Hi, I'd like you to design a mini quadcopter with prop guards. It's for people from 14 up who fly for fun indoors and in the garden, and who break bare-rotor ones in a week. We mould toys and assemble them on our own benches, and we'd make about 200,000 a year. It's a cheap product, so cost comes before nearly everything else. Our big tools have to open straight, with no slides; a slide is fine on a small part. Keep soldering off the main assembly line, because we only have one soldering bench at the side.

It has to fit our 160 x 130 x 60 mm tray ready to fly, weigh under 70 g and fly for 5 minutes. With the battery half empty it should still lift a quarter more than its own weight. Beginners need it to hold height and place by itself indoors. It needs a front camera that sends to a phone. The user aims it by hand, anywhere from level to straight down, and it must stay where it's put. It needs lights so you can see it at dusk. It flies with the 2.4 GHz remote we already make, out to 50 m.

The battery must come out without tools and charge outside the aircraft within two hours, from 5 V USB through the micro-USB lead we already pack. It'll go in pockets with keys, so no bare live contacts. And it'll get dropped: a 1 m fall onto a wooden floor shouldn't break it or throw the battery out.

---

**What has to be lifted, and what has to be survived**

The mass budget is 52 g, but my tally piece by piece comes nearer 60 g, so I do the flight sums at 60 g. Each rotor then carries 15 g in a hover.

A 1 m fall brings 0.06 x 9.81 x 1 = 0.6 J. If the aircraft stops within 5 mm, the mean deceleration is 1000 / 5 = 200 g. A 16 g battery pack then pulls at its latch with about 31 N. I also allow 5 N from a finger on the camera.

**Four rings in a 130 mm tray**

Four rings of 58 mm packed in a square would measure about 114 x 114 mm. They leave a circle of only 56.4 x 1.414 - 58 = 22 mm in the middle, too small for a 20 x 35 mm cell. Spreading them to an 82 mm square makes room but is 140 mm long, which is over the tray.

I space the rotors 82 mm across and 56.4 mm along. The rings of each side merge, and a fuselage 29 mm wide runs between the pairs. The aircraft is 140 mm wide and 115 mm long with the camera level. Its highest point is the camera's back when the lens looks down, at 49.9 mm.

**Small blades straight on the motor shaft**

The tray's 130 mm side would allow 65 mm rings with propellers of about 50 mm. At equal thrust the torque grows with diameter, so a hover would need 0.7 x 50 / 43 = 0.81 mN m, above the 0.7 mN m rating of a 7 x 16.5 mm coreless motor. Gearing would cure that with four more gear sets. Brushless motors would need four speed controllers. Neither suits a cheap product.

So 43 mm propellers press directly on the 0.8 mm shafts. The motor gives 0.56 mN m per ampere:

- **Hover:** about 0.7 mN m at 30,500 rpm, or 1.3 A, which is right at the rating.
- **Full throttle:** 1.2 mN m, or 2.1 A against a limit of 2.3 A.

I estimate 100 g of thrust on a full battery and 89 g on a half full one. The motor's own bushes are the only bearings; they see 0.25 N of thrust.

**Guards that let the air in**

A mesh of 1 mm ribs at 6 mm pitch would keep fingers out, but it covers 1 - (5/6)² = 31% of the inlet. Three pairs of ribs and a small top ring cover about 8%. They stop walls and other flat surfaces. The blade tips clear the ribs' sloping underside by about 2.1 mm.

**Two big mouldings, no slides**

The airframe is an upper shell and a lower frame in polypropylene with 0.7 mm walls. ABS would weigh about 16% more and bend less before it cracks. At this volume, injection moulding in steel tools is the clear choice.

The seam lies at the rings' widest line, so both halves release straight. The cages belong to the upper shell, which saves four separate guards and their fastening. The pods, spokes, belly and battery rails belong to the lower frame. Hooks and rail lips that would need slides have windows over or under them, through which the tool reaches. Only the two small camera housing parts use slides.

Each motor slides from above into a slotted pod, whose base and three crush ribs are 0.08 mm narrower than its can. A cap with three snap loops holds it down. The pods are also the feet, and keep the belly 6.8 mm off the floor.

**A battery that slides out but stays in**

A hatch would add a hinge or a loose door. Instead the battery case forms the rear belly and slides out at the tail. Its lid has flanges that run on three lips a side, and a sprung tongue whose barb stands 1.2 mm up into a slot in the deck. In a tail-first knock the deck pushes on the barb above the tongue's middle, which curls the barb further into the slot. A thumb tab frees it.

The cell holds 3.7 V x 0.4 Ah = 1.48 Wh. At 15 W in a hover that is 5.9 minutes to empty. A small board in the pack charges it at 0.3 A through a Micro-B socket.

Power leaves through four 5 A contacts, two a pole, sunk in a shrouded receptacle. Four motors at 2.1 A and 0.45 A of electronics make about 9 A at full throttle, against 10 A.

**Aiming the camera by hand**

A servo would add mass, cost and a control channel for something set before take-off. The camera housing turns on two 3 mm trunnions trapped between the shells. A rubber ring on each is squeezed from 1 mm to about 0.75 mm against the cheek. I estimate 5.5 mN m of friction when new and 3 mN m after the rubber and plastic relax. The cable and the head's weight need under 1 mN m. Moulded stops end the travel at level and at 90 degrees down.

**Boards, sensors and plugs**

The flight board lies flat above the battery deck, with the gyro, barometer, radio and motor switches. Foam over the barometer shields it from rotor wash. A second camera looks through the belly, and the video board works out the drift from it. That board sits in the chin over five vents.

The remote's link uses a 31 mm wire aerial, a quarter wave at 2.4 GHz. Motor leads run in a channel under the widest spoke of each ring. Motors, lights and video board all plug into the flight board, so soldering stays on the side bench.

**Assembly and service**

Nearly everything drops into the lower frame from above:

1. Motors, caps and light strips.
2. Belly camera and video board.
3. Camera head, with its cable plugged in before the flight board covers the socket.
4. Flight board, plugs and propellers.
5. Upper shell, with twelve screws from below.
6. Battery, from the tail.

**Check against the brief**

- **Tray, 160 x 130 x 60 mm:** to be checked with the rubber feet, which may add 10 mm of height at most. Without them it is 140 x 117 x 50 mm at the worst camera angles; part-way down, the lens barrel reaches about 2 mm further forward than when level.
- **Under 70 g:** open. 52 g budgeted and about 60 g by tally, which leaves 10 g for the grilles, the rubber feet and any larger motor or cell; whether they fit in that has to be worked out, then weighed.
- **5 minutes:** to be tested; 5.9 minutes of hover to empty is a thin margin, and hard flying shortens it. At 70 g a hover would take about 15 x (70 / 60)^1.5 = 19 W and empty this cell in 4.7 minutes, even before the grilles' losses, so the cell has to be sized again first.
- **A quarter more lift at half charge:** 89 / 60 = 1.5 by estimate as drawn, but only 89 / 70 = 1.27 at 70 g, before the grilles take their share; to be worked out with the new motor and tested.
- **Holding height and place, picture to the phone, 50 m range:** to be tested.
- **Your present remote:** open; the radio must match its protocol, which I have to ask you for.
- **Camera travel:** met, 0 to 90 degrees. Staying put is to be tested after the rings have aged.
- **Lights at dusk:** four strips of five lamps; to be tested through the white walls.
- **Battery out without tools, no bare live contacts:** met. The thumb tab lowers the barb 17.5 x sin 5.2° = 1.6 mm, against 1.2 mm in the slot, and the contacts lie behind slots that narrow from 1.5 mm at the mouth to 0.4 mm.
- **Charge within two hours:** 0.4 / 0.3 = 1.3 hours plus the final taper; to be tested.
- **Straight-opening big tools, no soldering on the main line:** met.
- **1 m fall:** missed as drawn, and the most doubtful item. In a flat landing each pod takes 0.15 J. At roughly 16 N/mm its three spokes bend about 4 mm, with near 9% strain at their roots. They may whiten or crack. So each pod needs a rubber foot that takes most of this energy; its size has to be worked out and drop-tested, and it adds weight and height. Landings on one pod, which may take nearly all 0.6 J, on a cage or on the nose have to be worked out too. So does the latch: 31 N is only the mean pull, and I haven't shown that it holds the peak.
- **Cost:** not costed; parts, tools and assembly have to be priced before release.

Fingers can still reach the blades between the rib pairs and from below, which I don't accept. Each ring needs a finger-proof grille above and below its propeller; that costs lift and flight time, and as the hover is already at the motors' rating and has only 0.9 minutes to spare, the motor and the cell have to be worked out again with it.

One weak spot I accept: changing a propeller means removing twelve screws. Two more stay open. The motors have no torque in reserve for long climbs, and at 70 g even a hover takes 1.2 x 70 / 100 = 0.84 mN m, so the new motor needs a higher rating. At the present motors' limit the battery contacts carry 4 x 2.3 + 0.45 = 9.65 A of their 10 A, so they must be sized again with it.

**Open blades and overstrained spokes**

The model that follows has neither the grilles nor the rubber feet yet. Both hold up its release. The model also still has the present motors and cell, not yet worked out again for the grilles and the added weight.

design.py (build123d, millimetres) builds the pieces and their assembly, and ends with product, the parts list, where each made piece names the folder of its shop programs. Part 1 of 3:

FILE: design.py
"""Mini quadcopter with guarded rotors. The nose points to -y, the aircraft's left side is +x."""
import math
from functools import cache

from build123d import *


# Mouldings
WALL, ABS_WALL = 0.7, 1.05  # of the polypropylene airframe, and of the small ABS mouldings
DRAFT = 1
SEAM_Z = 31  # where the upper shell meets the lower frame
GAP = 0.2  # between mouldings that slide

# Rotors and guard rings
ROTOR_X, ROTOR_Y = 41, 28.2
GUARD_R = 29
GUARD_FOOT_Z, GUARD_FOOT_R = 23.5, 25.55  # lower edge of the sloping outer wall
BORE_FOOT_R, BORE_TOP_R = 24.65, 24.8
BORE_SEAM_Z = 29.5  # the seam lies lower inside the bore
FLARE_R = 25.8  # the bell mouth at the seam; it opens at 45 degrees
LIP_Z, LIP_INNER_R, LIP_OUTER_R = 32.2, 2.2, 0.8
CHANNEL_Z = 27.5  # floor of the channel in the rings
WAIST_R = 2.2  # notch between two rings
FRONT_WEB_Y, FRONT_WEB_R = -46.2, 1.2
REAR_WEB_ANGLE = 121  # where the rear web leaves the ring
GATE_PAD = (1.8, 0.4)  # width and depth of the flat on which each ring's gate is trimmed
WING_ROOT_X = 11.5  # the wings end inside the fuselage
WING_ROOMS = [(108, 60), (40, 110)]  # deep rooms between the rings and in the webs

# Shoulders
SHOULDER_END_X, SHOULDER_R = 33, 36
SCOOP_FLOOR = [(11, 8.5, 35.9), (20.3, 3.5, 33.2)]  # x, half width, z
SCOOP_CORNER, SCOOP_FLARE, SCOOP_DEPTH, SCOOP_EDGE_R = 1.2, 3.6, 5, 0.5
ROOT_BLENDS = [{-45: 0.9, -42: 1.7, -38: 1.9, -34: 1.8, -30: 1.6, -26: 1.6, -22: 2, -18: 2.2, -14.5: 1.8, -11.5: 0.6},  # y: reach of the blend into the fuselage
               {11.8: 0.6, 15: 1.8, 18: 2.2, 22: 2.2, 26: 2, 30: 2, 34: 2.3, 38: 2.3, 41: 2, 43.8: 1}]

# Cages
CAGE_R, CAGE_WALL, CAGE_TOP_Z, CAGE_DEPTH = 9.55, 1, 41.1, 2.1
RIB_ANGLES, RIB_OFFSET, RIB_T = (-60, 60, 180), 3.4, 0.95
RIB_TOP = [(9.2, 41), (20.8, 36.3), (27.4, 31.6)]  # radius, z
RIB_UNDER = [(CAGE_R, CAGE_TOP_Z - CAGE_DEPTH), (17.3, 35.8), (24.1, 30.9)]
RIB_HEEL_R = 24.45

# Fuselage: control points (x, y) of its plan outline at three levels, from nose to tail
PLAN_TOP_Z, BELLY_Z = 50, 6.8
PLAN_TOP = [(12.6, -60), (12.8, -42), (12.9, -32), (12.9, -27.5), (10.4, -24.5), (10.2, -20), (9.4, 5), (7.8, 30), (6, 46), (5.7, 49.7), (2.6, 50.1), (0, 50.2)]
PLAN_SEAM = [(13.9, -60), (14.3, -42), (14.4, -30), (14.4, -25.5), (14.4, -22.5), (14.4, -18), (14.4, 5), (14.4, 30), (13.4, 46.8), (13.1, 51), (9, 51.5), (0, 52.1)]
PLAN_BELLY = [(12.2, -60), (12.3, -42), (12.4, -30), (12.4, -25.5), (12.4, -22.5), (12.4, -18), (12.4, 5), (12.4, 30), (12.3, 45.4), (12.3, 49.6), (8.1, 49.9), (0, 50.1)]
ROOF_APEX_Y, ROOF_APEX_Z, ROOF_R, CROWN_R = -79, 49, 1000, 72
EDGE_R = 1.5
NOSE_Y, NOSE_TOP_Z, NOSE_R = -56.6, 48, 7.4
CHIN_Z, CHIN_R = 28, 2.5
KEEL = [(-50.4, CHIN_Z, 3), (-20.5, BELLY_Z, 6), (45.8, BELLY_Z, 3)]  # y, z, corner radius
KEEL_END = (54, 22)
VENTS, VENT_PITCH, VENT_Y, VENT = 5, 2.8, -28.5, (1.3, 9)  # in the chin, under the video board
CHEEK_BAND = {9: (-58, -49.4, 49.4, 59), 15: (-53, -48, 43.7, 36.5)}  # x: front y, y and z where the corner ends, z at the rear
CHEEK_BAND_END_Y = -20
SLOT_X, BROW_Y = 9.8, -34.6  # the camera's room between the cheeks, and the roof's front edge
BROW_TOP_Y, BROW_DROP, BROW_CHAMFER = -29.3, 0.95, 0.9
PANEL_W, PANEL_FRONT_Y, PANEL_REAR_Y, PANEL_CORNER = 17.4, -28.3, 25.2, 3
ROOF_WINDOW_W, ROOF_WINDOWS = 14.8, [(-22, -1), (2.5, 21.7)]  # under the panel
PANEL_PEGS = [(x, y) for x in (4.5, -4.5) for y in (-24.5, 23.4)]
STUD_D, STUD_HOLE_D, STUD_HEAD_D, STUD_HEAD_H = 1.4, 1.6, 2.6, 0.6  # heat-staked

# Keys in the roof panel
KEY_X, KEY_Y, KEY_D, KEY_DISH_D, KEY_TOP_Z, KEY_PROUD = 4.6, 18.8, 4.2, 2.3, 44.8, 0.7
COLLAR_D, COLLAR_H = 5.8, 0.45
LIGHT_BAR_Y, LIGHT_BAR = 19.8, (3.1, 1.05)
PIPE_W, PIPE_SHOULDER, PIPE_EYE, PIPE_GAP = 1.5, (3.9, 0.6), (3.7, 3.3), 1.3  # the light pipe under the bar; its gap over the board
KEY_PAD_Z, KEY_ROOT_Y, KEY_ARM_W, KEY_STEM_D = 41.3, 6, 1.5, 1.8
KEY_PLAY, KEY_TRAVEL = 0.02, 0.25  # a switch that stands too high only lifts its key

# Screws, thread-forming 1.4 x 4, and 1.4 x 5 in the battery
SCREW_D, SCREW_L, PACK_SCREW_L, SCREW_HEAD_D, SCREW_HEAD_H = 1.4, 4, 5, 2.7, 1.15
PILOT_D, CLEAR_D, COUNTERBORE_D, BOSS_D = 1.1, 1.7, 2.95, 2.8
RIM_SCREW_R, RIM_SCREW_ANGLES, WEB_SCREW_ANGLE = 26.75, (-60, 35), -157  # on the front left ring
RIM_BOSS_D, RIM_BOSS_Z, RIM_BOSS_BLEND, SCREW_SEAT_Z = 4.3, 24.7, 0.6, 26.5
PEG_X, PEG_D, PEG_Z = 35, 1.6, 28.5  # pegs that locate the shells

# Motors, pods and spokes
MOTOR_D, MOTOR_L, MOTOR_TOP_Z, SHAFT_D, SHAFT_OUT = 7, 16.5, 23, 0.8, 8.3
MOTOR_Z = MOTOR_TOP_Z - MOTOR_L
POD_R, POD_TOP_Z, POD_SLOT_W, POD_LEAD_SLOT_W, POD_RIB_R = 4.5, 20, 1.5, 3.3, 6
POD_FLOOR_Z, FOOT_D = 3, 3.4
LUG_Z, LUG_R, LUG_ANGLE = 17.5, 5.05, 26
SPOKE_ANGLES, WIDE_SPOKE_ANGLE = (-120, 0), 120  # on the front left ring
SPOKE_ROOT_R, SPOKE_ABOVE, SPOKE_BELOW = 5.6, 1.5, 1.3  # the widest line climbs from LUG_Z here to the ring's foot
SPOKE_W, WIDE_SPOKE_W = 1.3, 3.4
CLIP_R, CLIP_L, CLIP_W = 14.2, 2.2, 0.6  # wire clips under windows in the wide spoke
CLIP_TOP = WALL - SPOKE_BELOW
LEAD_HOLE_R, LEAD_HOLE = 27.8, (3.6, 4.8)  # the motor's plug passes here
CAP_R, CAP_T, CAP_EDGE_R, CAP_HOLE_D, CAP_NOTCH_W = 4.7, 0.8, 0.9, 4, 2
LOOP_ANGLE, LOOP_TOP_Z, LOOP_BAR = 50, 21.8, 1.1
LOOP_OVERTRAVEL, CAP_CRUSH = 0.3, 0.04  # the loops close over a can that is too long, and ribs keep the cap still

# Propellers
PROP_Z, PROP_ANGLE = 27.5, 45
HUB_D, HUB_H, HUB_TOP_H, HUB_TOP_D = 6.8, 4, 6.1, 2.4
HUB_BOSS_D, PROP_BORE_D = 2.6, 0.76  # pressed on the 0.8 mm shaft
BLADE = [  # radius, leading edge, trailing edge, pitch angle, thickness; the tips are as thin as nylon fills
    (2.9, 1.4, -1.5, 36, 1), (6, 1.9, -3.2, 31, 0.8), (10, 2.2, -5.3, 24, 0.7), (14, 2.2, -3.9, 19, 0.65),
    (18, 2, -2.1, 16, 0.65), (20.6, 1.6, -1.2, 14, 0.6), (21.5, 0.9, -0.5, 13, 0.6)]
BLADE_Z, BLADE_CAMBER, BLADE_EDGE = 2.4, 0.06, 0.3
AEROFOIL = {0: 0, 0.15: 0.6, 0.4: 0.95, 0.65: 1, 0.9: 0.8, 1: 0}  # along the chord from the trailing edge: share of the swell between the edges

# Camera head, drawn about its pivot
PIVOT_Y, PIVOT_Z, TILT = -44.7, 36.7, 90
HEAD_W, HEAD_H, HEAD_FRONT, HEAD_REAR_R, HEAD_SEAM = 18.4, 19.4, -9.8, 13.2, 7.9
HEAD_BROW_R, HEAD_CHIN_R, HEAD_EDGE_R = 6.5, 4.5, 2.2
BARREL_D, BARREL_FRONT, BARREL_FLARE = 14.4, -12.2, 1.3
HOOD_H, HOOD_ANGLE = 0.6, 84
BEZEL_D = 12.2  # leaves the barrel's rim a full wall
BEZEL_FLAT = 0.4  # room for the gate's stub, under the upper hood
APERTURE_D, WINDOW_D, WINDOW_T = 5.4, 6.8, 0.5
BEAD_L, BEAD_D, BEAD_H = 14, 1.6, 0.6  # the finger ridge on its top
TRUNNION_D, TRUNNION_END_X, SADDLE_W = 3, 11.8, 5.4
RING_CORD, RING_X = 1, 9.45  # O-ring 3 x 1, squeezed in a gap of 0.75 against the cheek
CHEEK_RIB_L, CHEEK_RIB_GAP = 4, 0.3  # ribs across the hollow cheeks, over and under each trunnion, bear the ring's thrust
STOP_X, STOP_W, STOP_T, STOP_REACH = 5.4, 3.4, 1.3, 12.4
HOOK_Z, HOOK_W, HOOK_L, HOOK_BARB, HOOK_CATCH = 4.3, 2.6, 7, 0.45, 1.6  # the cover's snap hooks
FLEX_SLOT_W = 7
CAMERA_W, CAMERA_BASE_H, LENS_D, LENS_H, GLASS_D = 8, 2.4, 7, 3, 4.6
BELLY_CAMERA_Y, BELLY_HOLE_D = -15.3, 4.6
CATCH_W, CATCH_BARB = 2.4, 0.4  # the hooks that hold the downward camera

# Battery
BAY_Y, BAY_DRAFT, DECK_FRONT_Y = -3.9, 0.55, -3  # seam between belly and battery
OVERTRAVEL = 0.4  # the pack goes in so far past the place where its latch drops in
DECK_Z = GUARD_FOOT_Z
LID_T = 0.8
LID_Z = DECK_Z - GAP - LID_T
PACK_NOSE_Y, PACK_NOSE_W, PACK_NOSE_R = -8.5, 23.2, 1.2
FLANGE_X, FLANGE_END_Y, TAPER_X, TAPER_ANGLE = 14.85, 35.5, 12.7, 23  # the lid's flanges; they and the case's shoulders taper to the front
RAIL_X, LIP_X = FLANGE_X + 0.25, 14  # guide wall under the deck and the edge of its lips
RAIL_LIPS = [(1, 9.5, 0.5), (13, 22, 0.5), (25.5, FLANGE_END_Y, 1.5)]  # front y, rear y, flare of the mouth
LIP_RAMP = 22
LATCH_ROOT_Y, LATCH_Y, LATCH_END_Y = 30.5, 48, 54  # root, holding face and thumb tab of the tongue in the lid
LATCH_W, LATCH_BARB, LATCH_T, LATCH_TAB_T, LATCH_SLIT = 13, 1.2, 2.4, 1.5, 1
LATCH_NOTCH, LATCH_TURN, HORN_W = 3, 5.2, 2.4  # two horns shroud the tab
CELL, CELL_Y, CELL_BOARD_L = (20, 35, 7), 22.5, 3  # 702035 pouch
CELL_PAD, PAD_SQUEEZE = (14, 20, 5), 1.4  # soft foam on the cell, pressed by two ribs of the lid
FOAM_CORNER = 1
PACK_SCREWS = [(side * x, y) for x, y in ((8.3, 0), (9.8, 42.4)) for side in (1, -1)]  # the front pair clamps the pack's board
PORT_X = 5.6  # blade connector on the left of the pack's nose, charging socket on the right
CONTACT_POLES, CONTACT_PITCH, CONTACT_BLADE, CONTACT_Z = 4, 2, (0.4, 4.8, 1.8), 20.1
HEADER, HEADER_FOOT, HEADER_PIN_Y = (9, 2.5, 8.5), (5, 2), -10.7
RECEPTACLE, RECEPTACLE_PIN_Y = (9, 6, 3), -3.1
USB, USB_MOUTH, USB_SETBACK = (7.5, 5.6, 2.45), (6.9, 1.85), 1.3  # USB Micro-B; the board's edge lies behind its mouth
CHARGE_LAMP_AT, LAMP_HOLE_D = (-4.9, 1.7), 1.2

# Boards
BOARD_T = 0.8
FLIGHT_Z, FLIGHT_W, FLIGHT_FRONT_Y, FLIGHT_REAR_Y, BOARD_CORNER = 28, 25, -22, 31, 1
FLIGHT_EAR_X, FLIGHT_EAR_Y, FLIGHT_EAR_W = 14.9, -9.5, 4.6
FLIGHT_SCREWS = [(FLIGHT_EAR_X, FLIGHT_EAR_Y), (-FLIGHT_EAR_X, FLIGHT_EAR_Y), (0, 28.6)]
FLIGHT_PINS, PIN_D = [(10.7, 22.6), (-10.7, 22.6)], 1.1
VIDEO_Z, VIDEO_W, VIDEO_FRONT_Y, VIDEO_REAR_Y, VIDEO_REST_Y = 20.3, 23.6, -35, -14.2, -17
VIDEO_SCREWS = [(9.4, -32.2), (-9.4, -32.2)]
VIDEO_LEADS = [(10.3, -26.4 + 1.8 * k) for k in range(4)]
FRONT_SOCKET_Y, BELLY_SOCKET_Y, FLAT_SOCKET_Z = -27.75, -15.2, 1  # mouths of the cameras' sockets, both on top of the video board
PACK_BOARD_Z, PACK_BOARD_W, PACK_BOARD_REAR_Y, CELL_LEADS = 18.6, 21, 4.4, [(4.6, 1), (2.2, 1)]
SWITCH_W, SWITCH_BODY_H, SWITCH_H, BUTTON_D = 4.5, 3, 7, 2.4
SOCKET_PITCH, SOCKET_DEPTH, SOCKET_H, SOCKET_PIN_BACK = 1.25, 5.5, 3.5, 4.45
LIGHT_SOCKET_X = 8.6
MOTOR_SOCKET_X, MOTOR_SOCKET_Y, MOTOR_SOCKET, MOTOR_PLUG, MOTOR_PITCH = 9.6, 3, (4.5, 4.2, 1.4), (3.3, 3.2, 1.25), 1.2  # Pico-EZmate
BAROMETER_AT, BAROMETER, FOAM = (0, 24.2), (2.5, 2, 0.95), (7, 5, 3)
RADIO_AERIAL_AT, VIDEO_AERIAL_AT, AERIAL_D, AERIAL_L = (-10.7, 16.5), (-10.4, -28.6), 0.6, 31
RADIO_AERIAL_RISE, VIDEO_AERIAL_RISE = 5, 23
STRIP_FROM, STRIP_R, STRIP_L, STRIP_H, STRIP_T, STRIP_LEDS = -138, 26.55, 32, 2.5, 0.25, 5
WIRE_D = 0.7

UP = (Align.CENTER, Align.CENTER, Align.MIN)
DOWN = (Align.CENTER, Align.CENTER, Align.MAX)
CORNERS = [(1, -1), (-1, -1), (-1, 1), (1, 1)]  # front left, front right, rear right, rear left
FLIGHT_TOP_Z = FLIGHT_Z + BOARD_T
GUARD_SLOPE = (GUARD_R - GUARD_FOOT_R) / (SEAM_Z - GUARD_FOOT_Z)
GUARD_WALL = WALL * math.hypot(1, GUARD_SLOPE)  # the sloping wall, measured level
SPOKE_SLOPE = (GUARD_FOOT_Z - LUG_Z) / (BORE_FOOT_R - SPOKE_ROOT_R)
CELL_TOP_Z = BELLY_Z + WALL + CELL[2]
PACK_TOP_Z = PACK_BOARD_Z + BOARD_T
STRIP_ARC = math.degrees(STRIP_L / STRIP_R)
BULKHEAD_Y = PIVOT_Y + HEAD_SEAM
BULKHEAD_Z = PIVOT_Z - STOP_REACH
CHEEK_RIB_X = SLOT_X + WALL / 2 + CHEEK_RIB_L / 2


def lean(height, angle=DRAFT):
    return height * math.tan(math.radians(angle))


def polar(radius, angle, centre=(0, 0)):
    return centre[0] + radius * math.cos(math.radians(angle)), centre[1] + radius * math.sin(math.radians(angle))


def on_rings(radius, angles):
    """Places on the front left ring, and their mirror images on the other three."""
    return [(sx * x, -sy * y) for sx, sy in CORNERS for x, y in (polar(radius, a, (ROTOR_X, -ROTOR_Y)) for a in angles)]


def roof_z(x, y):
    return ROOF_APEX_Z - (y - ROOF_APEX_Y) ** 2 / (2 * ROOF_R) - x ** 2 / (2 * CROWN_R)


def spoke_z(radius):
    return LUG_Z + (radius - SPOKE_ROOT_R) * SPOKE_SLOPE


def block(xs, ys, zs):
    return Solid.make_box(abs(xs[1] - xs[0]), abs(ys[1] - ys[0]), abs(zs[1] - zs[0]), Plane((min(xs), min(ys), min(zs))))


def prism(plane, points, start, end):
    """A polygon on a plane, drawn out along the plane's normal."""
    with BuildPart() as bar:
        with BuildSketch(plane.offset(start)):
            with BuildLine():
                Polyline(*points, close=True)
            make_face()
        extrude(amount=end - start, dir=plane.z_dir)
    return bar.part


def turned(points, arc=360):
    """A polygon of (radius, z), turned about z."""
    with BuildPart() as ring:
        with BuildSketch(Plane.XZ):
            with BuildLine():
                Polyline(*points, close=True)
            make_face()
        revolve(axis=Axis.Z, revolution_arc=arc)
    return ring.part


def sector(points, arc):
    return turned(points, arc).rotate(Axis.Z, -arc / 2)


def post(d, z_root, z_tip, draft=DRAFT):
    """A round boss, peg or cored hole that narrows from its root to its tip."""
    tip = d / 2 - lean(abs(z_tip - z_root), draft)
    return turned([(0, z_root), (d / 2, z_root), (tip, z_tip), (0, z_tip)])


def peg(d, z_root, z_tip):
    """A short round peg that hangs down, with a lead-in."""
    return turned([(0, z_root), (d / 2, z_root), (d / 2, z_tip + 0.3), (d / 2 - 0.3, z_tip), (0, z_tip)])


def both_sides(shape):
    return [shape, shape.mirror(Plane.YZ)]


def all_corners(shape):
    """A shape of the front left ring, drawn about the rotor's axis, on all four rings."""
    front = shape.moved(Pos(ROTOR_X, -ROTOR_Y))
    return [*both_sides(front), *both_sides(front.mirror(Plane.XZ))]


ROTORS = [(sx * ROTOR_X, sy * ROTOR_Y) for sx, sy in CORNERS]
RIM_SCREWS = on_rings(RIM_SCREW_R, RIM_SCREW_ANGLES)
WEB_SCREWS = on_rings(RIM_SCREW_R, [WEB_SCREW_ANGLE])
PEGS = [(PEG_X, 0), (-PEG_X, 0)]


# ---- The skin. With an inset, each function gives the room behind a wall of that thickness.

def fuselage_plan(half, z, inset):
    corners = [Vector(p) for p in half + [(-x, y) for x, y in half[-2::-1]]]
    inward = [(b - a).normalized().rotate(Axis.Z, 90) for a, b in zip(corners, corners[1:])]
    points = [p + (m + n) * (inset / (1 + m.dot(n))) for p, m, n in zip(corners, inward[:1] + inward, inward + inward[-1:])]
    spans = len(points) - 3
    with BuildSketch(Plane.XY.offset(z)) as plan:
        with BuildLine():
            BSpline(points, knots=[0, 0, 0, *range(spans + 1), spans, spans, spans], degree=3)
            Line(points[-1], points[0])
        make_face()
    return plan.sketch


@cache
def under_roof(drop):
    """All that lies under the crowned roof, lowered by drop."""
    half = 18
    top, edge = (roof_z(x, ROOF_APEX_Y) - drop for x in (0, half))
    with BuildPart() as roof:
        with BuildSketch(Plane.XZ.offset(-ROOF_APEX_Y)):
            with BuildLine():
                Bezier((-half, edge), (0, 2 * top - edge), (half, edge))
                Polyline((half, edge), (half, 20), (-half, 20), (-half, edge))
            make_face()
        revolve(axis=Axis((0, ROOF_APEX_Y, ROOF_APEX_Z - ROOF_R), (-1, 0, 0)), revolution_arc=8.5)
    return roof.part


def cheek_band(inset):
    """Cuts the chamfered band along the front and top of the left cheek."""
    with BuildPart() as band:
        for x, (front, corner_y, corner_z, rear_z) in CHEEK_BAND.items():
            start, end = Vector(front + 0.2, corner_z - (corner_y - front)), Vector(corner_y, corner_z)
            rear, handle = Vector(CHEEK_BAND_END_Y, rear_z), 0.55 * (corner_y - front)
            with BuildSketch(Plane.YZ.offset(x - 1.45 * inset)):
                with BuildLine():
                    Polyline((front + 0.6, 20), (front, SEAM_Z), start)
                    Bezier(start, start + (start - Vector(front, SEAM_Z)).normalized() * handle, end - (rear - end).normalized() * handle, end)
                    Polyline(end, rear, (rear.X, 65), (-65, 65), (-65, 20), (front + 0.6, 20))
                make_face()
        loft(ruled=True)
    return band.part


def nose_round(inset, z_far, radius):
    """Cuts the rounded front of both cheeks, from the seam up or down to z_far."""
    front, way = NOSE_Y + inset, math.copysign(1, z_far - SEAM_Z)
    corner = (front + lean(abs(z_far - SEAM_Z)), z_far)
    with BuildPart() as cut:
        with BuildSketch(Plane.YZ) as profile:
            with BuildLine():
                Polyline((front, SEAM_Z), corner, (front + 1.6 * radius, z_far), (front + 1.6 * radius, z_far + 8 * way), (-65, z_far + 8 * way), (-65, SEAM_Z), close=True)
            make_face()
            fillet(profile.vertices().sort_by_distance((*corner, 0))[0], radius - inset)
        extrude(amount=20, both=True)
    return cut.part


@cache
def upper_fuselage(inset):
    with BuildPart() as body:
        loft([fuselage_plan(PLAN_SEAM, SEAM_Z, inset * 1.05), fuselage_plan(PLAN_TOP, PLAN_TOP_Z, inset * 1.05)], ruled=True)
        add(under_roof(inset), mode=Mode.INTERSECT)
        roof = body.faces().filter_by(GeomType.REVOLUTION)[0]
        fillet([e for e in roof.edges() if e.center().Y > PLAN_TOP[0][1] + 1], EDGE_R - inset)
        add(nose_round(inset, NOSE_TOP_Z - inset, NOSE_R), mode=Mode.SUBTRACT)
        add(both_sides(cheek_band(inset)), mode=Mode.SUBTRACT)
    return body.part


@cache
def lower_fuselage(inset):
    """Cheeks, belly and battery as one body."""
    with BuildPart() as body:
        loft([fuselage_plan(PLAN_SEAM, SEAM_Z, inset * 1.05), fuselage_plan(PLAN_BELLY, BELLY_Z - 0.5, inset * 1.05)], ruled=True)
        with BuildSketch(Plane.YZ) as side:
            with BuildLine():
                Polyline((-65, CHIN_Z), *[k[:2] for k in KEEL], KEEL_END, (KEEL_END[0], 40), (-65, 40), close=True)
            make_face()
            for y, z, radius in KEEL:
                fillet(side.vertices().sort_by_distance((y, z, 0))[0], radius)
            if inset:
                offset(amount=-inset)
        extrude(amount=20, both=True, mode=Mode.INTERSECT)
        flank = body.faces().filter_by(GeomType.BSPLINE)[0]
        fillet([e for e in flank.edges() if e.center().Z < SEAM_Z - 0.01 and e.center().Y > PLAN_SEAM[0][1] + 1], EDGE_R - inset)
        add(nose_round(inset, CHIN_Z + inset - 0.05, CHIN_R), mode=Mode.SUBTRACT)
        add(both_sides(cheek_band(inset)), mode=Mode.SUBTRACT)
    return body.part


def wing_plan(z, inset):
    """The left pair of rings with their webs."""
    front, rear, radius = (ROTOR_X, -ROTOR_Y), (ROTOR_X, ROTOR_Y), GUARD_R - inset
    waist_angle = math.degrees(math.asin(ROTOR_Y / (GUARD_R + WAIST_R)))
    web_angle = -180 - math.degrees(math.asin((FRONT_WEB_Y - FRONT_WEB_R + ROTOR_Y) / (GUARD_R + FRONT_WEB_R)))
    web_start = (polar(GUARD_R + FRONT_WEB_R, web_angle, front)[0], FRONT_WEB_Y + inset)
    leave = polar(radius, REAR_WEB_ANGLE, rear)
    root = (WING_ROOT_X, leave[1] - lean(leave[0] - WING_ROOT_X, REAR_WEB_ANGLE - 90))
    with BuildSketch(Plane.XY.offset(z)) as plan:
        with BuildLine():
            RadiusArc(web_start, polar(radius, web_angle, front), FRONT_WEB_R + inset)
            ThreePointArc(*[polar(radius, a, front) for a in (web_angle, -45, waist_angle)])
            RadiusArc(polar(radius, waist_angle, front), polar(radius, -waist_angle, rear), WAIST_R + inset)
            ThreePointArc(*[polar(radius, a, rear) for a in (-waist_angle, 45, REAR_WEB_ANGLE)])
            Polyline(leave, root, (WING_ROOT_X, web_start[1]), web_start)
        make_face()
    return plan.sketch


def bell_mouth(inset):
    """Cuts the inlet of one ring, about the rotor's axis."""
    seam, throat = (FLARE_R + inset * math.sqrt(2), SEAM_Z), (BORE_TOP_R + inset, BORE_SEAM_Z)
    with BuildPart() as mouth:
        with BuildSketch(Plane.XZ):
            with BuildLine():
                Polyline(throat, (throat[0], 28), (0, 28), (0, SEAM_Z + 12), (seam[0] + 12, SEAM_Z + 12), seam)
                if inset:
                    Line(seam, throat)
                else:
                    TangentArc(seam, throat, tangent=(-1, -1))
            make_face()
        revolve(axis=Axis.Z)
    return mouth.part


def scoop(inset):
    """Cuts the recess in the left shoulder."""
    (x0, half0, z0), (x1, half1, z1) = SCOOP_FLOOR
    floor = Plane((x0, 0, z0), x_dir=(x1 - x0, 0, z1 - z0), z_dir=(z0 - z1, 0, x1 - x0))
    length, spread = math.hypot(x1 - x0, z1 - z0), (half0 - half1) / math.hypot(x1 - x0, z1 - z0)
    with BuildPart() as cut:
        for rise, grow in ((-inset, 0.5 * inset), (SCOOP_DEPTH, SCOOP_FLARE + 1.2 * inset)):
            with BuildSketch(floor.offset(rise)) as outline:
                with BuildLine():
                    Polyline((-5, -half0 - 5 * spread), (length, -half1), (length, half1), (-5, half0 + 5 * spread), close=True)
                make_face()
                fillet(outline.vertices(), SCOOP_CORNER)
                if grow:
                    offset(amount=grow)
        loft(ruled=True)
        if not inset:
            fillet(cut.faces().sort_by(Axis(floor.origin, floor.z_dir))[0].edges(), SCOOP_EDGE_R)
    return cut.part


def flare_creases(part):
    """The edges where a bell mouth meets the top."""
    flares = part.faces().filter_by(GeomType.CONE)
    tops = [f for f in part.faces() if f.geom_type in (GeomType.PLANE, GeomType.CYLINDER) and f.normal_at().Z > 0.7]
    return [e for f in flares for e in f.edges() if any(e.is_same(other) for top in tops for other in top.edges())]


@cache
def upper_wing(inset):
    """The left ring tops with the shoulder that joins them to the fuselage."""
    top, radius, foot = LIP_Z - inset, SHOULDER_R + inset, SEAM_Z if inset else BORE_SEAM_Z
    rise = radius - math.sqrt(radius ** 2 - (SHOULDER_END_X - WING_ROOT_X) ** 2)
    with BuildPart() as wing:
        extrude(wing_plan(foot, inset), amount=top - foot, dir=(0, 0, 1))
        if not inset:
            fillet([e for e in wing.edges().group_by(Axis.Z)[-1] if e.center().X > WING_ROOT_X + 0.1], LIP_OUTER_R)
        with BuildSketch(Plane.XZ):
            with BuildLine():
                RadiusArc((SHOULDER_END_X, top), (WING_ROOT_X, top + rise), radius)
                Polyline((WING_ROOT_X, top + rise), (WING_ROOT_X, top), (SHOULDER_END_X, top))
            make_face()
        extrude(amount=ROTOR_Y + RIB_OFFSET, both=True)
        with Locations((ROTOR_X, -ROTOR_Y), (ROTOR_X, ROTOR_Y)):
            add(bell_mouth(inset), mode=Mode.SUBTRACT)
        if not inset:
            fillet(flare_creases(wing.part), LIP_INNER_R)
        add(scoop(inset), mode=Mode.SUBTRACT)
        if not inset:
            shoulder = max(wing.faces().filter_by(GeomType.CYLINDER), key=lambda face: face.area * (face.normal_at().Z > 0.7))
            fillet([e for e in shoulder.edges() if any(e.is_same(new) for new in wing.edges(Select.NEW))], SCOOP_EDGE_R)
    return wing.part


def root_blend(stations):
    """The cove in which the left wing runs into the fuselage's flank."""
    fuselage, wing, sunk = upper_fuselage(0), upper_wing(0), 0.06

    def on_flank(y, z):
        return Vector(max(p.X for p, _ in fuselage.find_intersection_points(Axis((0, y, z), (1, 0, 0)))), z)

    def on_wing(x, y):
        return Vector(x, max(p.Z for p, _ in wing.find_intersection_points(Axis((x, y, 0), (0, 0, 1)))))

    with BuildPart() as cove:
        for y, reach in stations.items():
            crease = on_flank(y, LIP_Z)
            for _ in range(3):
                crease = on_flank(y, on_wing(crease.X, y).Y)
            high, low = on_flank(y, crease.Y + reach) - (sunk, 0), on_wing(crease.X + 0.75 * reach, y) - (0, sunk)
            with BuildSketch(Plane.XZ.offset(-y)):
                with BuildLine():
                    Bezier(high, crease + (sunk, sunk), low)
                    Polyline(low, crease - (0.35, 0.35), high)
                make_face()
        loft()
    return cove.part


def lower_wing(z, inset):
    """The left ring bottoms from z up to the seam."""
    with BuildPart() as wing:
        loft([wing_plan(z, inset + GUARD_SLOPE * (SEAM_Z - z)), wing_plan(SEAM_Z, inset)], ruled=True)
    return wing.part


def guard_foot():
    """The left ring bottoms with their screw bosses blended in."""
    with BuildPart() as wing:
        add(lower_wing(GUARD_FOOT_Z, 0))
        with Locations(*[at for at in RIM_SCREWS if at[0] > 0]):
            add(post(RIM_BOSS_D, SEAM_Z, RIM_BOSS_Z, 0.6))
        fillet([e for e in wing.edges(Select.NEW) if RIM_BOSS_Z + 0.1 < e.center().Z < SEAM_Z - 0.01], RIM_BOSS_BLEND)
    return wing.part


def camera_slot(inset, z_far, rear_y):
    """The room between the cheeks, widening from the seam toward z_far."""
    with BuildPart() as slot:
        for z in (SEAM_Z, z_far):
            grow = lean(abs(z - SEAM_Z), 0.6)
            with BuildSketch(Plane.XY.offset(z)):
                with Locations((0, rear_y + grow * (z < SEAM_Z))):
                    Rectangle(2 * (SLOT_X + inset + grow), 30, align=(Align.CENTER, Align.MAX))
        loft(ruled=True)
    return slot.part


def camera_room(inset):
    """Cuts the upper shell between the cheeks, and the brow that falls toward the camera from the roof."""
    half, slope, bank = SLOT_X + (2 if inset else -BROW_CHAMFER), BROW_DROP / (BROW_TOP_Y - BROW_Y), 2
    with BuildPart() as brow:
        for y in (BROW_Y - inset, BROW_TOP_Y + 3):
            crown, edge = (roof_z(x, y) - slope * (BROW_TOP_Y - y) - inset for x in (0, half))
            with BuildSketch(Plane.XZ.offset(-y)):
                with BuildLine():
                    ThreePointArc((-half, edge), (0, crown), (half, edge))
                    side = [(half, edge), (half + bank, edge + 0.8 * bank), (half + bank, SEAM_Z - 1)]
                    Polyline(*side, *[(-x, z) for x, z in side[::-1]])
                make_face()
        loft(ruled=True)
    with BuildPart() as room:
        add(camera_slot(inset, PLAN_TOP_Z, BROW_TOP_Y + 2))
        add(brow.part, mode=Mode.SUBTRACT)
    return room.part


def battery_bay(back=0, top=DECK_Z, way=1):
    """All that lies under the deck and behind the belly. Its front is drafted for the frame (1) or for the battery's case (-1)."""
    front = [(BAY_Y + back - way * lean(DECK_Z - z, BAY_DRAFT), z) for z in (top, 0)]
    return prism(Plane.YZ, [*front, (60, 0), (60, top)], -15, 15)


def belly_plan(z, inset):
    """The outline of belly and battery at one level."""
    share = (SEAM_Z - z) / (SEAM_Z - BELLY_Z + 0.5)
    return fuselage_plan([(x + (u - x) * share, y + (v - y) * share) for (x, y), (u, v) in zip(PLAN_SEAM, PLAN_BELLY)], z, inset)


def panel_outline(grow, z=30):
    with BuildSketch(Plane.XY.offset(z)) as outline:
        with Locations((0, (PANEL_FRONT_Y + PANEL_REAR_Y) / 2)):
            RectangleRounded(PANEL_W + 2 * grow, PANEL_REAR_Y - PANEL_FRONT_Y + 2 * grow, PANEL_CORNER + grow)
    return outline.sketch


def panel_layer(grow, drop_top, drop_under):
    """A layer that follows the roof, within the panel's outline."""
    with BuildPart() as layer:
        extrude(panel_outline(grow), amount=22)
        if drop_top is not None:
            add(under_roof(drop_top), mode=Mode.INTERSECT)
        add(under_roof(drop_under), mode=Mode.SUBTRACT)
    return layer.part


# ---- Upper shell

def rib(length, width, z_root, z_tip, draft=0.6):
    """A drafted rib about the z axis; length and width hold at its root."""
    with BuildPart() as bar:
        for z in (z_root, z_tip):
            less = 2 * lean(abs(z - z_root), draft)
            with BuildSketch(Plane.XY.offset(z)):
                Rectangle(length - less, width - less)
        loft(ruled=True)
    return bar.part


def pilot(z_mouth, way, depth=SCREW_L - 0.4):
    """The cored hole for a screw that enters at z_mouth and runs up (1) or down (-1)."""
    profile = [(0, 0), (PILOT_D / 2 + 0.15, 0), (PILOT_D / 2, 0.3), (PILOT_D / 2, depth - 0.8), (0.2, depth), (0, depth)]
    return turned([(r, z_mouth + way * z) for r, z in profile])


@cache
def guard_top():
    """The cage over one rotor, about its axis."""
    with BuildPart() as dome:
        with BuildSketch(Plane.XZ):
            with BuildLine():
                ThreePointArc(*RIB_TOP)
                Polyline(RIB_TOP[-1], (BORE_TOP_R + 0.4, BORE_SEAM_Z), (RIB_HEEL_R, BORE_SEAM_Z), RIB_UNDER[-1])
                ThreePointArc(*RIB_UNDER)
                Polyline(RIB_UNDER[0], (RIB_TOP[0][0], RIB_UNDER[0][1]), RIB_TOP[0])
            make_face()
        revolve(axis=Axis.Z)
        root = RIB_T / 2 + lean(CAGE_TOP_Z - BORE_SEAM_Z, 0.55)
        blade = prism(Plane.YZ, [(-root, BORE_SEAM_Z - 1), (root, BORE_SEAM_Z - 1), (RIB_T / 2, CAGE_TOP_Z), (-RIB_T / 2, CAGE_TOP_Z)], 7, GUARD_R)
        add(Compound([blade.moved(Rot(0, 0, a) * Pos(0, side * RIB_OFFSET)) for a in RIB_ANGLES for side in (1, -1)]), mode=Mode.INTERSECT)
    under, slant = CAGE_TOP_Z - CAGE_DEPTH, lean(CAGE_DEPTH)
    with BuildPart() as guard:
        with BuildSketch(Plane.XZ) as sections:
            with BuildLine():
                Polyline((CAGE_R, under), (CAGE_R - slant, CAGE_TOP_Z), (CAGE_R - CAGE_WALL, CAGE_TOP_Z), (CAGE_R - CAGE_WALL - slant, under), close=True)
            make_face()
            fillet(sections.vertices().group_by(Axis.Y)[-1], 0.3)
        revolve(axis=Axis.Z)
        add(dome.part)
    return guard.part


def rim_bosses():
    """The upper shell's screw bosses of one ring, about the rotor's axis."""
    with BuildPart() as boss:
        for z in (CHANNEL_Z, SEAM_Z + 0.6):
            with BuildSketch(Plane.XY.offset(z)):
                Circle(BOSS_D / 2 - lean(SEAM_Z - z))
        loft()
    with BuildPart() as bosses:
        add([boss.part.moved(Rot(0, 0, a) * Pos(RIM_SCREW_R, 0) * Rot(0, 0, 180)) for a in (*RIM_SCREW_ANGLES, WEB_SCREW_ANGLE)])
        add(bell_mouth(0.3), mode=Mode.SUBTRACT)
    return bosses.part


def trunnion_notch():
    half, eye = SADDLE_W / 2 + 0.1, TRUNNION_D / 2 + 0.1
    with BuildPart() as notch:
        with BuildSketch(Plane.YZ):
            with Locations((PIVOT_Y, PIVOT_Z)):
                Circle(eye)
                Trapezoid(2 * half + 0.4, PIVOT_Z - SEAM_Z, 88, align=(Align.CENTER, Align.MAX))
        extrude(amount=SLOT_X + WALL + 0.5, both=True)
    return notch.part


@cache
def make_upper_shell():
    stop_z = PIVOT_Z + HEAD_SEAM + STOP_T
    with BuildPart() as room:
        add(upper_fuselage(WALL))
        add(both_sides(upper_wing(WALL)))
        add(camera_room(WALL), mode=Mode.SUBTRACT)
        with BuildPart(mode=Mode.SUBTRACT):  # ledge under the panel
            add(block((-16, 16), (PANEL_FRONT_Y - WALL, PANEL_REAR_Y + WALL), (38, 52)))
            add(under_roof(ABS_WALL + WALL), mode=Mode.SUBTRACT)
    with BuildPart() as shell:
        add(upper_fuselage(0))
        add(both_sides(upper_wing(0)))
        add([cove for stations in ROOT_BLENDS for cove in both_sides(root_blend(stations))])
        with BuildPart(mode=Mode.SUBTRACT):  # only the skirts inside the rings reach below the seam
            add(block((-75, 75), (-62, 62), (BORE_SEAM_Z - 1, SEAM_Z)))
            with Locations(*ROTORS):
                add(turned([(0, BORE_SEAM_Z - 1), (BORE_TOP_R + 0.1, BORE_SEAM_Z - 1), (FLARE_R + WALL + 0.2, SEAM_Z), (0, SEAM_Z)]), mode=Mode.SUBTRACT)
        add(room.part, mode=Mode.SUBTRACT)
        with BuildPart():  # braces from the tilt's stops and from the trunnions' eyes to the side walls
            with Locations(*[(side * (STOP_X + STOP_W / 2 + 0.5 + 3), PIVOT_Y + STOP_REACH - 0.6) for side in (1, -1)]):
                add(rib(6, WALL, NOSE_TOP_Z, stop_z - 1.4))
            with Locations((CHEEK_RIB_X, PIVOT_Y), (-CHEEK_RIB_X, PIVOT_Y)):
                add(rib(CHEEK_RIB_L, WALL + 0.15, NOSE_TOP_Z, PIVOT_Z + TRUNNION_D / 2 + CHEEK_RIB_GAP, 0.52))
            add(upper_fuselage(WALL / 2), mode=Mode.INTERSECT)
        add(camera_room(0), mode=Mode.SUBTRACT)
        with BuildSketch(Plane.XY.offset(39)):  # windows and peg holes under the panel
            for front, rear in ROOF_WINDOWS:
                with Locations((0, (front + rear) / 2)):
                    RectangleRounded(ROOF_WINDOW_W, rear - front, 1.2)
            with Locations(*PANEL_PEGS):
                Circle(STUD_HOLE_D / 2)
        extrude(amount=12, mode=Mode.SUBTRACT)
        add(panel_layer(0.1, None, ABS_WALL), mode=Mode.SUBTRACT)
        add(trunnion_notch(), mode=Mode.SUBTRACT)
        with Locations((STOP_X, PIVOT_Y + STOP_REACH - 0.6), (-STOP_X, PIVOT_Y + STOP_REACH - 0.6)):
            add(rib(STOP_W + 1.4, 1.2, stop_z + 0.7, stop_z))  # ends the camera's tilt
        add(all_corners(guard_top()))
        add(all_corners(rim_bosses()))
        with Locations(*RIM_SCREWS, *WEB_SCREWS):
            add(pilot(CHANNEL_Z, 1), mode=Mode.SUBTRACT)
        with Locations(*PEGS):
            add(peg(PEG_D, LIP_Z - 0.5, PEG_Z))
    return shell.part


# ---- Lower frame

def spoke(width):
    """One spoke along x, from inside the pod's wall into the ring's."""
    half = width / 2
    with BuildPart() as bar:
        for radius in (POD_R - 1.5, BORE_FOOT_R + 0.5):
            z = spoke_z(radius)
            with BuildSketch(Plane.YZ.offset(radius)):
                with BuildLine():
                    right = [(half - 0.04, z - SPOKE_BELOW), (half, z), (half - 0.08, z + SPOKE_ABOVE - 0.2), (half - 0.28, z + SPOKE_ABOVE)]
                    Polyline(*right, *[(-y, z) for y, z in right[::-1]], close=True)
                make_face()
        loft(ruled=True)
    return bar.part


def along_spoke(radii, ys, above):
    """A bar that climbs with the spokes; above gives its underside and top from their widest line."""
    return prism(Plane.XZ, [(r, spoke_z(r) + h) for r, h in zip((*radii, *radii[::-1]), (above[0], above[0], above[1], above[1]))], -ys[1], -ys[0])


def clip_zone(side, above):
    half = WIDE_SPOKE_W / 2 - WALL
    return along_spoke((CLIP_R, CLIP_R + CLIP_L), sorted((side * half, side * (half - CLIP_W))), above)


def lead_channel():
    """Cuts the way for the motor's leads under the wide spoke, leaving two clips under two windows."""
    half = WIDE_SPOKE_W / 2 - WALL
    with BuildPart() as way:
        add(along_spoke((POD_R + 0.3, LEAD_HOLE_R), (-half, half), (-3, SPOKE_ABOVE - WALL)))
        for side in (1, -1):
            add(clip_zone(side, (-SPOKE_BELOW, CLIP_TOP)), mode=Mode.SUBTRACT)
            add(clip_zone(side, (CLIP_TOP, SPOKE_ABOVE + 0.5)))
    return way.part


def pod_bore():
    """The motor's slotted seat, 0.08 under the can at the ledge and the ribs, with a lead-in above and room for the leads below."""
    seat, ledge = MOTOR_D / 2 - 0.04, MOTOR_D / 2 - 0.35
    mouth = seat + lean(POD_TOP_Z - MOTOR_Z, 0.52)
    with BuildPart() as bore:
        add(turned([(0, 1.2), (0.7, 1.2), (0.8, POD_FLOOR_Z), (ledge - 0.05, POD_FLOOR_Z), (ledge, MOTOR_Z), (seat, MOTOR_Z), (mouth, POD_TOP_Z - 0.3),
                    (mouth + 0.25, POD_TOP_Z), (mouth + 0.25, 26), (0, 26)]))
        with PolarLocations(0, 3, 60):  # crush ribs keep the can upright
            add(sector([(seat, MOTOR_Z + 2), (mouth + 0.1, MOTOR_Z + 2), (mouth + 0.1, POD_TOP_Z - 0.6), (seat, POD_TOP_Z - 1.6)], 9), mode=Mode.SUBTRACT)
    return bore.part


def pod_slot(width, inner):
    top = spoke_z(POD_R) - SPOKE_BELOW - 0.3
    half = width / 2
    return prism(Plane.YZ, [(-half - lean(top, 0.55), 0), (half + lean(top, 0.55), 0), (half, top), (-half, top)], inner, POD_RIB_R + 1)


@cache
def motor_mount():
    """Pod and spokes of the front left ring, about the rotor's axis."""
    floor_z, wide = POD_FLOOR_Z - WALL, Rot(0, 0, WIDE_SPOKE_ANGLE)
    with BuildPart() as mount:
        with BuildSketch(Plane.XZ) as profile:
            with BuildLine():
                Polyline((0, 0), (FOOT_D / 2 - 0.05, 0), (FOOT_D / 2, floor_z), (POD_R - lean(LUG_Z - floor_z, 0.55), floor_z), (POD_R, LUG_Z),
                         (POD_R - 0.03, POD_TOP_Z), (0, POD_TOP_Z), close=True)
            make_face()
            fillet([profile.vertices().sort_by_distance(p)[0] for p in ((FOOT_D / 2, 0, 0), (POD_R, floor_z, 0))], 0.9)
        revolve(axis=Axis.Z)
        add([spoke(SPOKE_W).rotate(Axis.Z, a) for a in SPOKE_ANGLES])
        add(spoke(WIDE_SPOKE_W).moved(wide))
        with Locations(wide * Pos(POD_RIB_R - 1.6, 0)):  # shroud for the leads
            add(rib(3.2, POD_LEAD_SLOT_W + 2 * WALL, LUG_Z + 0.15, POD_FLOOR_Z + 3))
        with PolarLocations(0, 3, 60):
            add(sector([(POD_R - 0.4, LUG_Z), (LUG_R, LUG_Z), (LUG_R, LUG_Z + 0.6), (POD_R - 0.2, POD_TOP_Z - 0.3)], LUG_ANGLE))
        add(pod_bore().moved(wide), mode=Mode.SUBTRACT)
        add([pod_slot(POD_SLOT_W, MOTOR_D / 2 - 0.6).rotate(Axis.Z, a) for a in SPOKE_ANGLES], mode=Mode.SUBTRACT)
        add(pod_slot(POD_LEAD_SLOT_W, FOOT_D / 2 + 0.3).moved(wide), mode=Mode.SUBTRACT)
    return mount.part


def lead_way():
    """Channel, windows and floor hole of the front left motor's leads, about the rotor's axis."""
    hole = rib(*LEAD_HOLE, DECK_Z - 1, DECK_Z + WALL + 0.2).moved(Pos(LEAD_HOLE_R, 0))
    return [cut.rotate(Axis.Z, WIDE_SPOKE_ANGLE) for cut in (lead_channel(), hole)]


def saddle():
    """The tongue that carries the left trunnion."""
    top = PIVOT_Z - 0.05
    with BuildPart() as tongue:
        add(prism(Plane.XZ, [(SLOT_X, SEAM_Z), (SLOT_X + WALL + 0.05, SEAM_Z), (SLOT_X + WALL - 0.02, top), (SLOT_X + 0.06, top)], -PIVOT_Y - 5, -PIVOT_Y + 5))
        with BuildSketch(Plane.YZ):
            with Locations((PIVOT_Y, top)):
                Trapezoid(SADDLE_W + 0.4, top - SEAM_Z, 88, align=(Align.CENTER, Align.MAX))
            with Locations((PIVOT_Y, PIVOT_Z)):
                Circle(TRUNNION_D / 2 + 0.1, mode=Mode.SUBTRACT)
        extrude(amount=15, mode=Mode.INTERSECT)
    return tongue.part


def saddle_gusset():
    """Ties the left saddle to the floor and the outer wall of its cheek."""
    foot, top, outer = BULKHEAD_Z - 1, PIVOT_Z - TRUNNION_D / 2 - CHEEK_RIB_GAP, CHEEK_RIB_X + CHEEK_RIB_L / 2
    with BuildPart() as gusset:
        with Locations((CHEEK_RIB_X, PIVOT_Y)):
            add(rib(CHEEK_RIB_L, WALL + 0.2, foot, top, 0.52))
        add(prism(Plane.XZ, [(SLOT_X + 2 * WALL, top), (outer, CHANNEL_Z + 1), (outer, top)], -PIVOT_Y - 1, -PIVOT_Y + 1), mode=Mode.SUBTRACT)
        with BuildPart(mode=Mode.SUBTRACT):
            add(block((SLOT_X, outer + 1), (PIVOT_Y - 1, PIVOT_Y + 1), (foot, SEAM_Z - 0.5)))
            add(lower_fuselage(WALL / 2), mode=Mode.SUBTRACT)
    return gusset.part


def lip_line(front, rear, flare, drop=0):
    """Points (y, z) along the top of a rail's lip, whose mouth falls away to the rear."""
    z = LID_Z - GAP - drop
    return [(front, z), (rear - lean(flare, 90 - LIP_RAMP), z), (rear, z - flare)]


def rail():
    """The left guide wall for the battery's flange, with three lips."""
    front, rear = DECK_FRONT_Y + 1, FLANGE_END_Y
    with BuildPart() as guide:
        add(prism(Plane.YZ, [(front, DECK_Z), (front + 1.5, LID_Z - GAP - WALL), *lip_line(*RAIL_LIPS[-1], WALL)[1:], (rear, DECK_Z)], RAIL_X, RAIL_X + WALL + 0.1))
        for lip in RAIL_LIPS:
            add(prism(Plane.YZ, [*lip_line(*lip), *lip_line(*lip, WALL)[::-1]], LIP_X, RAIL_X + WALL + 0.1))
        add(prism(Plane.XZ, [(RAIL_X + WALL + 0.1, DECK_Z), (RAIL_X + WALL, LID_Z - 3), (RAIL_X + 2, LID_Z - 3), (RAIL_X + 2, DECK_Z)], -rear, -front), mode=Mode.SUBTRACT)
    return guide.part


def rail_windows():
    """Open the deck over the lips, so that they need no slides."""
    return Part() + [prism(Plane.YZ, [*lip_line(front, rear, flare), (rear, DECK_Z + WALL), (front, DECK_Z + WALL)], LIP_X - 0.3, RAIL_X) for front, rear, flare in RAIL_LIPS]

def strip_seat():
    """Two end stops and three ribs that keep the front left light strip upright, about the rotor's axis."""
    with BuildPart() as seat:
        with PolarLocations(0, 2, STRIP_FROM - 1.3, STRIP_ARC + 2.6, endpoint=True):
            add(sector([(BORE_TOP_R + 0.4, CHANNEL_Z - 0.1), (BORE_TOP_R + 2.25, CHANNEL_Z - 0.1), (BORE_TOP_R + 2.2, CHANNEL_Z + 1.4), (BORE_TOP_R + 0.4, CHANNEL_Z + 1.4)], 2))
        top = CHANNEL_Z + STRIP_H
        wall = [(GUARD_R - GUARD_WALL / 2 - GUARD_SLOPE * (SEAM_Z - z), z) for z in (CHANNEL_Z - 0.1, top)]
        with PolarLocations(0, 3, STRIP_FROM + 8, STRIP_ARC - 12, endpoint=True):
            add(sector([(STRIP_R, CHANNEL_Z - 0.1), *wall, (STRIP_R + 0.45, top), (STRIP_R + 0.04, top - 0.6)], 1.7))
    return seat.part


def lens_sleeve(z_root, z_top, wall):
    """Locates a camera by its lens."""
    bore = LENS_D / 2 + 0.03
    with BuildPart() as sleeve:
        add(post(LENS_D + 2 * wall + 0.2, z_root, z_top))
        add(turned([(0, z_root), (bore, z_root), (bore, z_top - 0.3), (LENS_D / 2 + 0.3, z_top), (0, z_top)]), mode=Mode.SUBTRACT)
    return sleeve.part


CATCH_Z = BELLY_Z + WALL + LENS_H + CAMERA_BASE_H + 0.1


def catch_window():
    """Opens the belly under both barbs, so that they need no slides."""
    return rib(CAMERA_W + 0.36, CATCH_W + 0.3, BELLY_Z - 0.1, CATCH_Z)


def belly_socket():
    """Two halves of a sleeve, and two hooks that snap over the downward camera's base."""
    root, top, tip = BELLY_Z + WALL - 0.1, CATCH_Z + 1.3, CAMERA_W / 2 - CATCH_BARB
    with BuildPart() as hooks:
        add(rib(CAMERA_W + 2 * WALL + 0.4, CATCH_W, root, top))
        add(prism(Plane.XZ, [(tip, CATCH_Z - 0.1), (tip, CATCH_Z + 0.3), (tip + 0.6, top), (-tip - 0.6, top), (-tip, CATCH_Z + 0.3), (-tip, CATCH_Z - 0.1)], -CATCH_W, CATCH_W), mode=Mode.SUBTRACT)
    with BuildPart() as socket:
        add(lens_sleeve(root, root + LENS_H - 0.1, WALL))
        add(rib(2 * CAMERA_W, CATCH_W + 2.2, top, root - 0.1), mode=Mode.SUBTRACT)
        add(hooks.part)
    return socket.part


def lower_room():
    with BuildPart() as in_wings:
        add(both_sides(lower_wing(DECK_Z + WALL, GUARD_WALL)))
        with BuildPart(mode=Mode.SUBTRACT):  # where the rings stand free, only a channel is left in them
            add(block((-75, 75), (-62, 62), (DECK_Z, CHANNEL_Z)))
            add([rib(*size, SEAM_Z, DECK_Z) for size in WING_ROOMS], mode=Mode.SUBTRACT)
    with BuildPart() as room:
        add(lower_fuselage(WALL))
        add(block((-15, 15), (DECK_FRONT_Y, 60), (0, DECK_Z + WALL)), mode=Mode.SUBTRACT)
        add(in_wings.part)
        with Locations(*ROTORS):
            add(turned([(0, DECK_Z), (BORE_TOP_R + WALL + 0.05, DECK_Z), (BORE_TOP_R + WALL - 0.05, BORE_SEAM_Z), (0, BORE_SEAM_Z)]), mode=Mode.SUBTRACT)
        add(camera_slot(WALL, 10, BULKHEAD_Y), mode=Mode.SUBTRACT)
        with BuildPart(mode=Mode.SUBTRACT):  # bulkhead behind the camera
            add(camera_slot(WALL, 10, BULKHEAD_Y + WALL))
            split(bisect_by=Plane.XY.offset(BULKHEAD_Z), keep=Keep.BOTTOM)
        with Locations(*VIDEO_SCREWS):
            add(post(BOSS_D + 0.3, 12, VIDEO_Z), mode=Mode.SUBTRACT)
        with Locations((VIDEO_W / 2 + 0.5, VIDEO_REST_Y), (-VIDEO_W / 2 - 0.5, VIDEO_REST_Y)):
            add(rib(3.4, WALL + 0.2, BELLY_Z, VIDEO_Z, 0.52), mode=Mode.SUBTRACT)
    return room.part


@cache
def make_lower_frame():
    deck_top = DECK_Z + WALL
    with BuildPart() as frame:
        add(lower_fuselage(0))
        add(battery_bay(), mode=Mode.SUBTRACT)
        add(both_sides(guard_foot()))
        add(all_corners(block((GUARD_R - 0.5, GUARD_R + 0.03), (-GATE_PAD[0] / 2, GATE_PAD[0] / 2), (SEAM_Z - GATE_PAD[1], SEAM_Z))))
        add(lower_room(), mode=Mode.SUBTRACT)
        add(camera_slot(0, 10, BULKHEAD_Y), mode=Mode.SUBTRACT)
        with Locations(*WEB_SCREWS):
            add(post(RIM_BOSS_D + 0.1, DECK_Z + 0.4, CHANNEL_Z))
        with Locations(*ROTORS):
            add(turned([(0, GUARD_FOOT_Z), (BORE_FOOT_R, GUARD_FOOT_Z), (BORE_TOP_R, BORE_SEAM_Z), (BORE_TOP_R + WALL + 0.1, BORE_SEAM_Z),
                        (BORE_TOP_R + WALL + 0.1, SEAM_Z), (0, SEAM_Z)]), mode=Mode.SUBTRACT)
        with Locations(*RIM_SCREWS, *WEB_SCREWS):
            add(post(BOSS_D + 0.3, SEAM_Z, CHANNEL_Z), mode=Mode.SUBTRACT)
            add(turned([(0, DECK_Z), (COUNTERBORE_D / 2 + 0.03, DECK_Z), (COUNTERBORE_D / 2, SCREW_SEAT_Z), (CLEAR_D / 2, SCREW_SEAT_Z),
                        (CLEAR_D / 2, CHANNEL_Z), (0, CHANNEL_Z)]), mode=Mode.SUBTRACT)
        add(all_corners(motor_mount()))
        add(all_corners(strip_seat()))
        for cut in lead_way():
            add(all_corners(cut), mode=Mode.SUBTRACT)
        add(both_sides(saddle()))
        add(both_sides(saddle_gusset()))
        with Locations(*PEGS):
            add(post(PEG_D + 1.8, deck_top, SEAM_Z - 0.6))
            add(post(PEG_D + 0.3, SEAM_Z - 0.6, deck_top, 0.6), mode=Mode.SUBTRACT)

        # Seats of the boards and of the downward camera
        with Locations(*FLIGHT_SCREWS):
            add(post(BOSS_D + 0.2, deck_top, FLIGHT_Z))
            add(pilot(FLIGHT_Z, -1, FLIGHT_Z - deck_top + 0.1), mode=Mode.SUBTRACT)
        with Locations(*FLIGHT_PINS):
            add(post(2, deck_top, FLIGHT_Z))
            add(post(PIN_D, FLIGHT_Z, FLIGHT_TOP_Z + 0.4, 3))
        with Locations(*VIDEO_SCREWS):
            add(pilot(VIDEO_Z, -1, SCREW_L + 0.2), mode=Mode.SUBTRACT)
        with Locations((0, BELLY_CAMERA_Y)):
            add(belly_socket())
            add(catch_window(), mode=Mode.SUBTRACT)
            add(post(BELLY_HOLE_D + 1.4, BELLY_Z - 0.1, BELLY_Z + WALL, 35), mode=Mode.SUBTRACT)

        with BuildSketch(Plane.XY.offset(BELLY_Z)):
            with Locations((0, VENT_Y)), GridLocations(VENT_PITCH, 1, VENTS, 1):
                SlotOverall(*VENT[::-1], rotation=90)
        extrude(amount=VIDEO_Z - BELLY_Z, mode=Mode.SUBTRACT)

        # Rails for the battery and a slot for its latch
        add(both_sides(rail()))
        add(both_sides(rail_windows()), mode=Mode.SUBTRACT)
        add(block((-LATCH_W / 2, LATCH_W / 2), (LATCH_Y - 3.8, LATCH_Y), (DECK_Z, deck_top)), mode=Mode.SUBTRACT)
    return frame.part


# ---- Rotor pieces

CAP_SKIRT_Z, CAP_BAR_Z = POD_TOP_Z - MOTOR_TOP_Z + 0.1, LUG_Z - MOTOR_TOP_Z - LOOP_OVERTRAVEL
CAP_BORE = [(MOTOR_D / 2 + 0.1, 0), (MOTOR_D / 2 + 0.14, CAP_SKIRT_Z + 0.3), (MOTOR_D / 2 + 0.35, CAP_SKIRT_Z)]
LOOP_INSIDE = [(CAP_R, CAP_SKIRT_Z), (CAP_R + 0.06, CAP_BAR_Z - 0.5), (CAP_R + 0.35, CAP_BAR_Z - LOOP_BAR)]


def make_motor_cap():
    """Three loops snap over the pod's lugs. z = 0 is the top of the motor."""
    loop_top = LOOP_TOP_Z - MOTOR_TOP_Z
    with BuildPart() as cap:
        with BuildSketch(Plane.XZ) as profile:
            with BuildLine():
                Polyline((CAP_HOLE_D / 2, 0), *CAP_BORE, LOOP_INSIDE[0], (CAP_R - 0.07, CAP_T), (CAP_HOLE_D / 2 + 0.1, CAP_T), close=True)
            make_face()
            fillet(profile.vertices().sort_by_distance((CAP_R, CAP_T, 0))[0], CAP_EDGE_R)
        revolve(axis=Axis.Z)
        grip = MOTOR_D / 2 - CAP_CRUSH
        with PolarLocations(0, 3, 60):
            add(sector([(grip, 0.1), (CAP_BORE[1][0] + 0.1, 0.1), (CAP_BORE[1][0] + 0.1, CAP_SKIRT_Z + 0.3), (grip, CAP_SKIRT_Z + 1.1)], 12))
            add(sector([(CAP_R - 0.3, CAP_SKIRT_Z), *LOOP_INSIDE, (CAP_R + CAP_T + 0.08, CAP_BAR_Z - LOOP_BAR), (CAP_R + CAP_T, loop_top - 0.9), (CAP_R - 0.3, loop_top)], LOOP_ANGLE))
            add(sector([(CAP_R + 2, CAP_BAR_Z), (CAP_R + 2, CAP_T), (CAP_R - 0.15, CAP_T), (CAP_R - 0.08, CAP_SKIRT_Z), (CAP_R - 0.08, CAP_BAR_Z)], LUG_ANGLE + 3), mode=Mode.SUBTRACT)
        with PolarLocations(CAP_R, 3):
            add(rib(2.9, CAP_NOTCH_W, CAP_T + 0.1, -1.4, 1), mode=Mode.SUBTRACT)
    return cap.part


def blade_line(row, hand):
    """Points (y, z) along the blade's camber line, from the trailing to the leading edge."""
    _, lead, trail, pitch, _ = row
    return [(hand * y, BLADE_Z + lean(y, pitch) + 4 * BLADE_CAMBER * (lead - trail) * s * (1 - s)) for s in AEROFOIL for y in [trail + (lead - trail) * s]]


def propeller(hand):
    """hand 1 turns anticlockwise from above. z = 0 is the hub's underside."""
    with BuildPart() as blade:
        for row in BLADE:
            halves = [(BLADE_EDGE + (row[4] - BLADE_EDGE) * share) / 2 / math.cos(math.radians(row[3])) for share in AEROFOIL.values()]
            top, under = ([(y, z + side * half) for (y, z), half in zip(blade_line(row, hand), halves)] for side in (1, -1))
            with BuildSketch(Plane.YZ.offset(row[0])):
                with BuildLine():
                    Spline(*top)
                    Line(top[-1], under[-1])
                    Spline(*under[::-1])
                    Line(under[0], top[0])
                make_face()
        loft()
    radius, bore_top = HUB_D / 2, MOTOR_TOP_Z + SHAFT_OUT - PROP_Z
    with BuildPart() as prop:
        with BuildSketch(Plane.XZ):
            with BuildLine():
                Polyline((0, HUB_TOP_H), (0, 0), (radius - 0.03, 0), (radius, BLADE_Z), (radius - 0.02, HUB_H))
                SagittaArc((radius - 0.02, HUB_H), (HUB_TOP_D / 2, HUB_TOP_H), -0.35)
                Line((HUB_TOP_D / 2, HUB_TOP_H), (0, HUB_TOP_H))
            make_face()
        revolve(axis=Axis.Z)
        with PolarLocations(0, 2):
            add(blade.part)
        add(turned([(HUB_BOSS_D / 2 - 0.05, 0), (radius - 0.85, 0), (radius - 0.95, HUB_H), (HUB_BOSS_D / 2 + 0.05, HUB_H + 0.9)]), mode=Mode.SUBTRACT)
        add(turned([(0, 0), (PROP_BORE_D / 2 + 0.3, 0), (PROP_BORE_D / 2, 0.3), (PROP_BORE_D / 2, bore_top), (0, bore_top)]), mode=Mode.SUBTRACT)
    return prop.part


def make_propeller_a():
    return propeller(-1)


def make_propeller_b():
    return propeller(1)


# ---- Camera head: the lens looks along -y, the origin is the pivot

def head_section(y, inset):
    less = 2 * (inset + lean(abs(y - HEAD_SEAM), 0.6))
    with BuildSketch(Plane.XZ.offset(-y)) as section:
        RectangleRounded(HEAD_W - less, HEAD_H - less, HEAD_EDGE_R - inset)
    return section.sketch


def along_lens(shape):
    """Stands a shape that is drawn about z on the lens's axis: z becomes y."""
    return shape.rotate(Axis.X, -90)
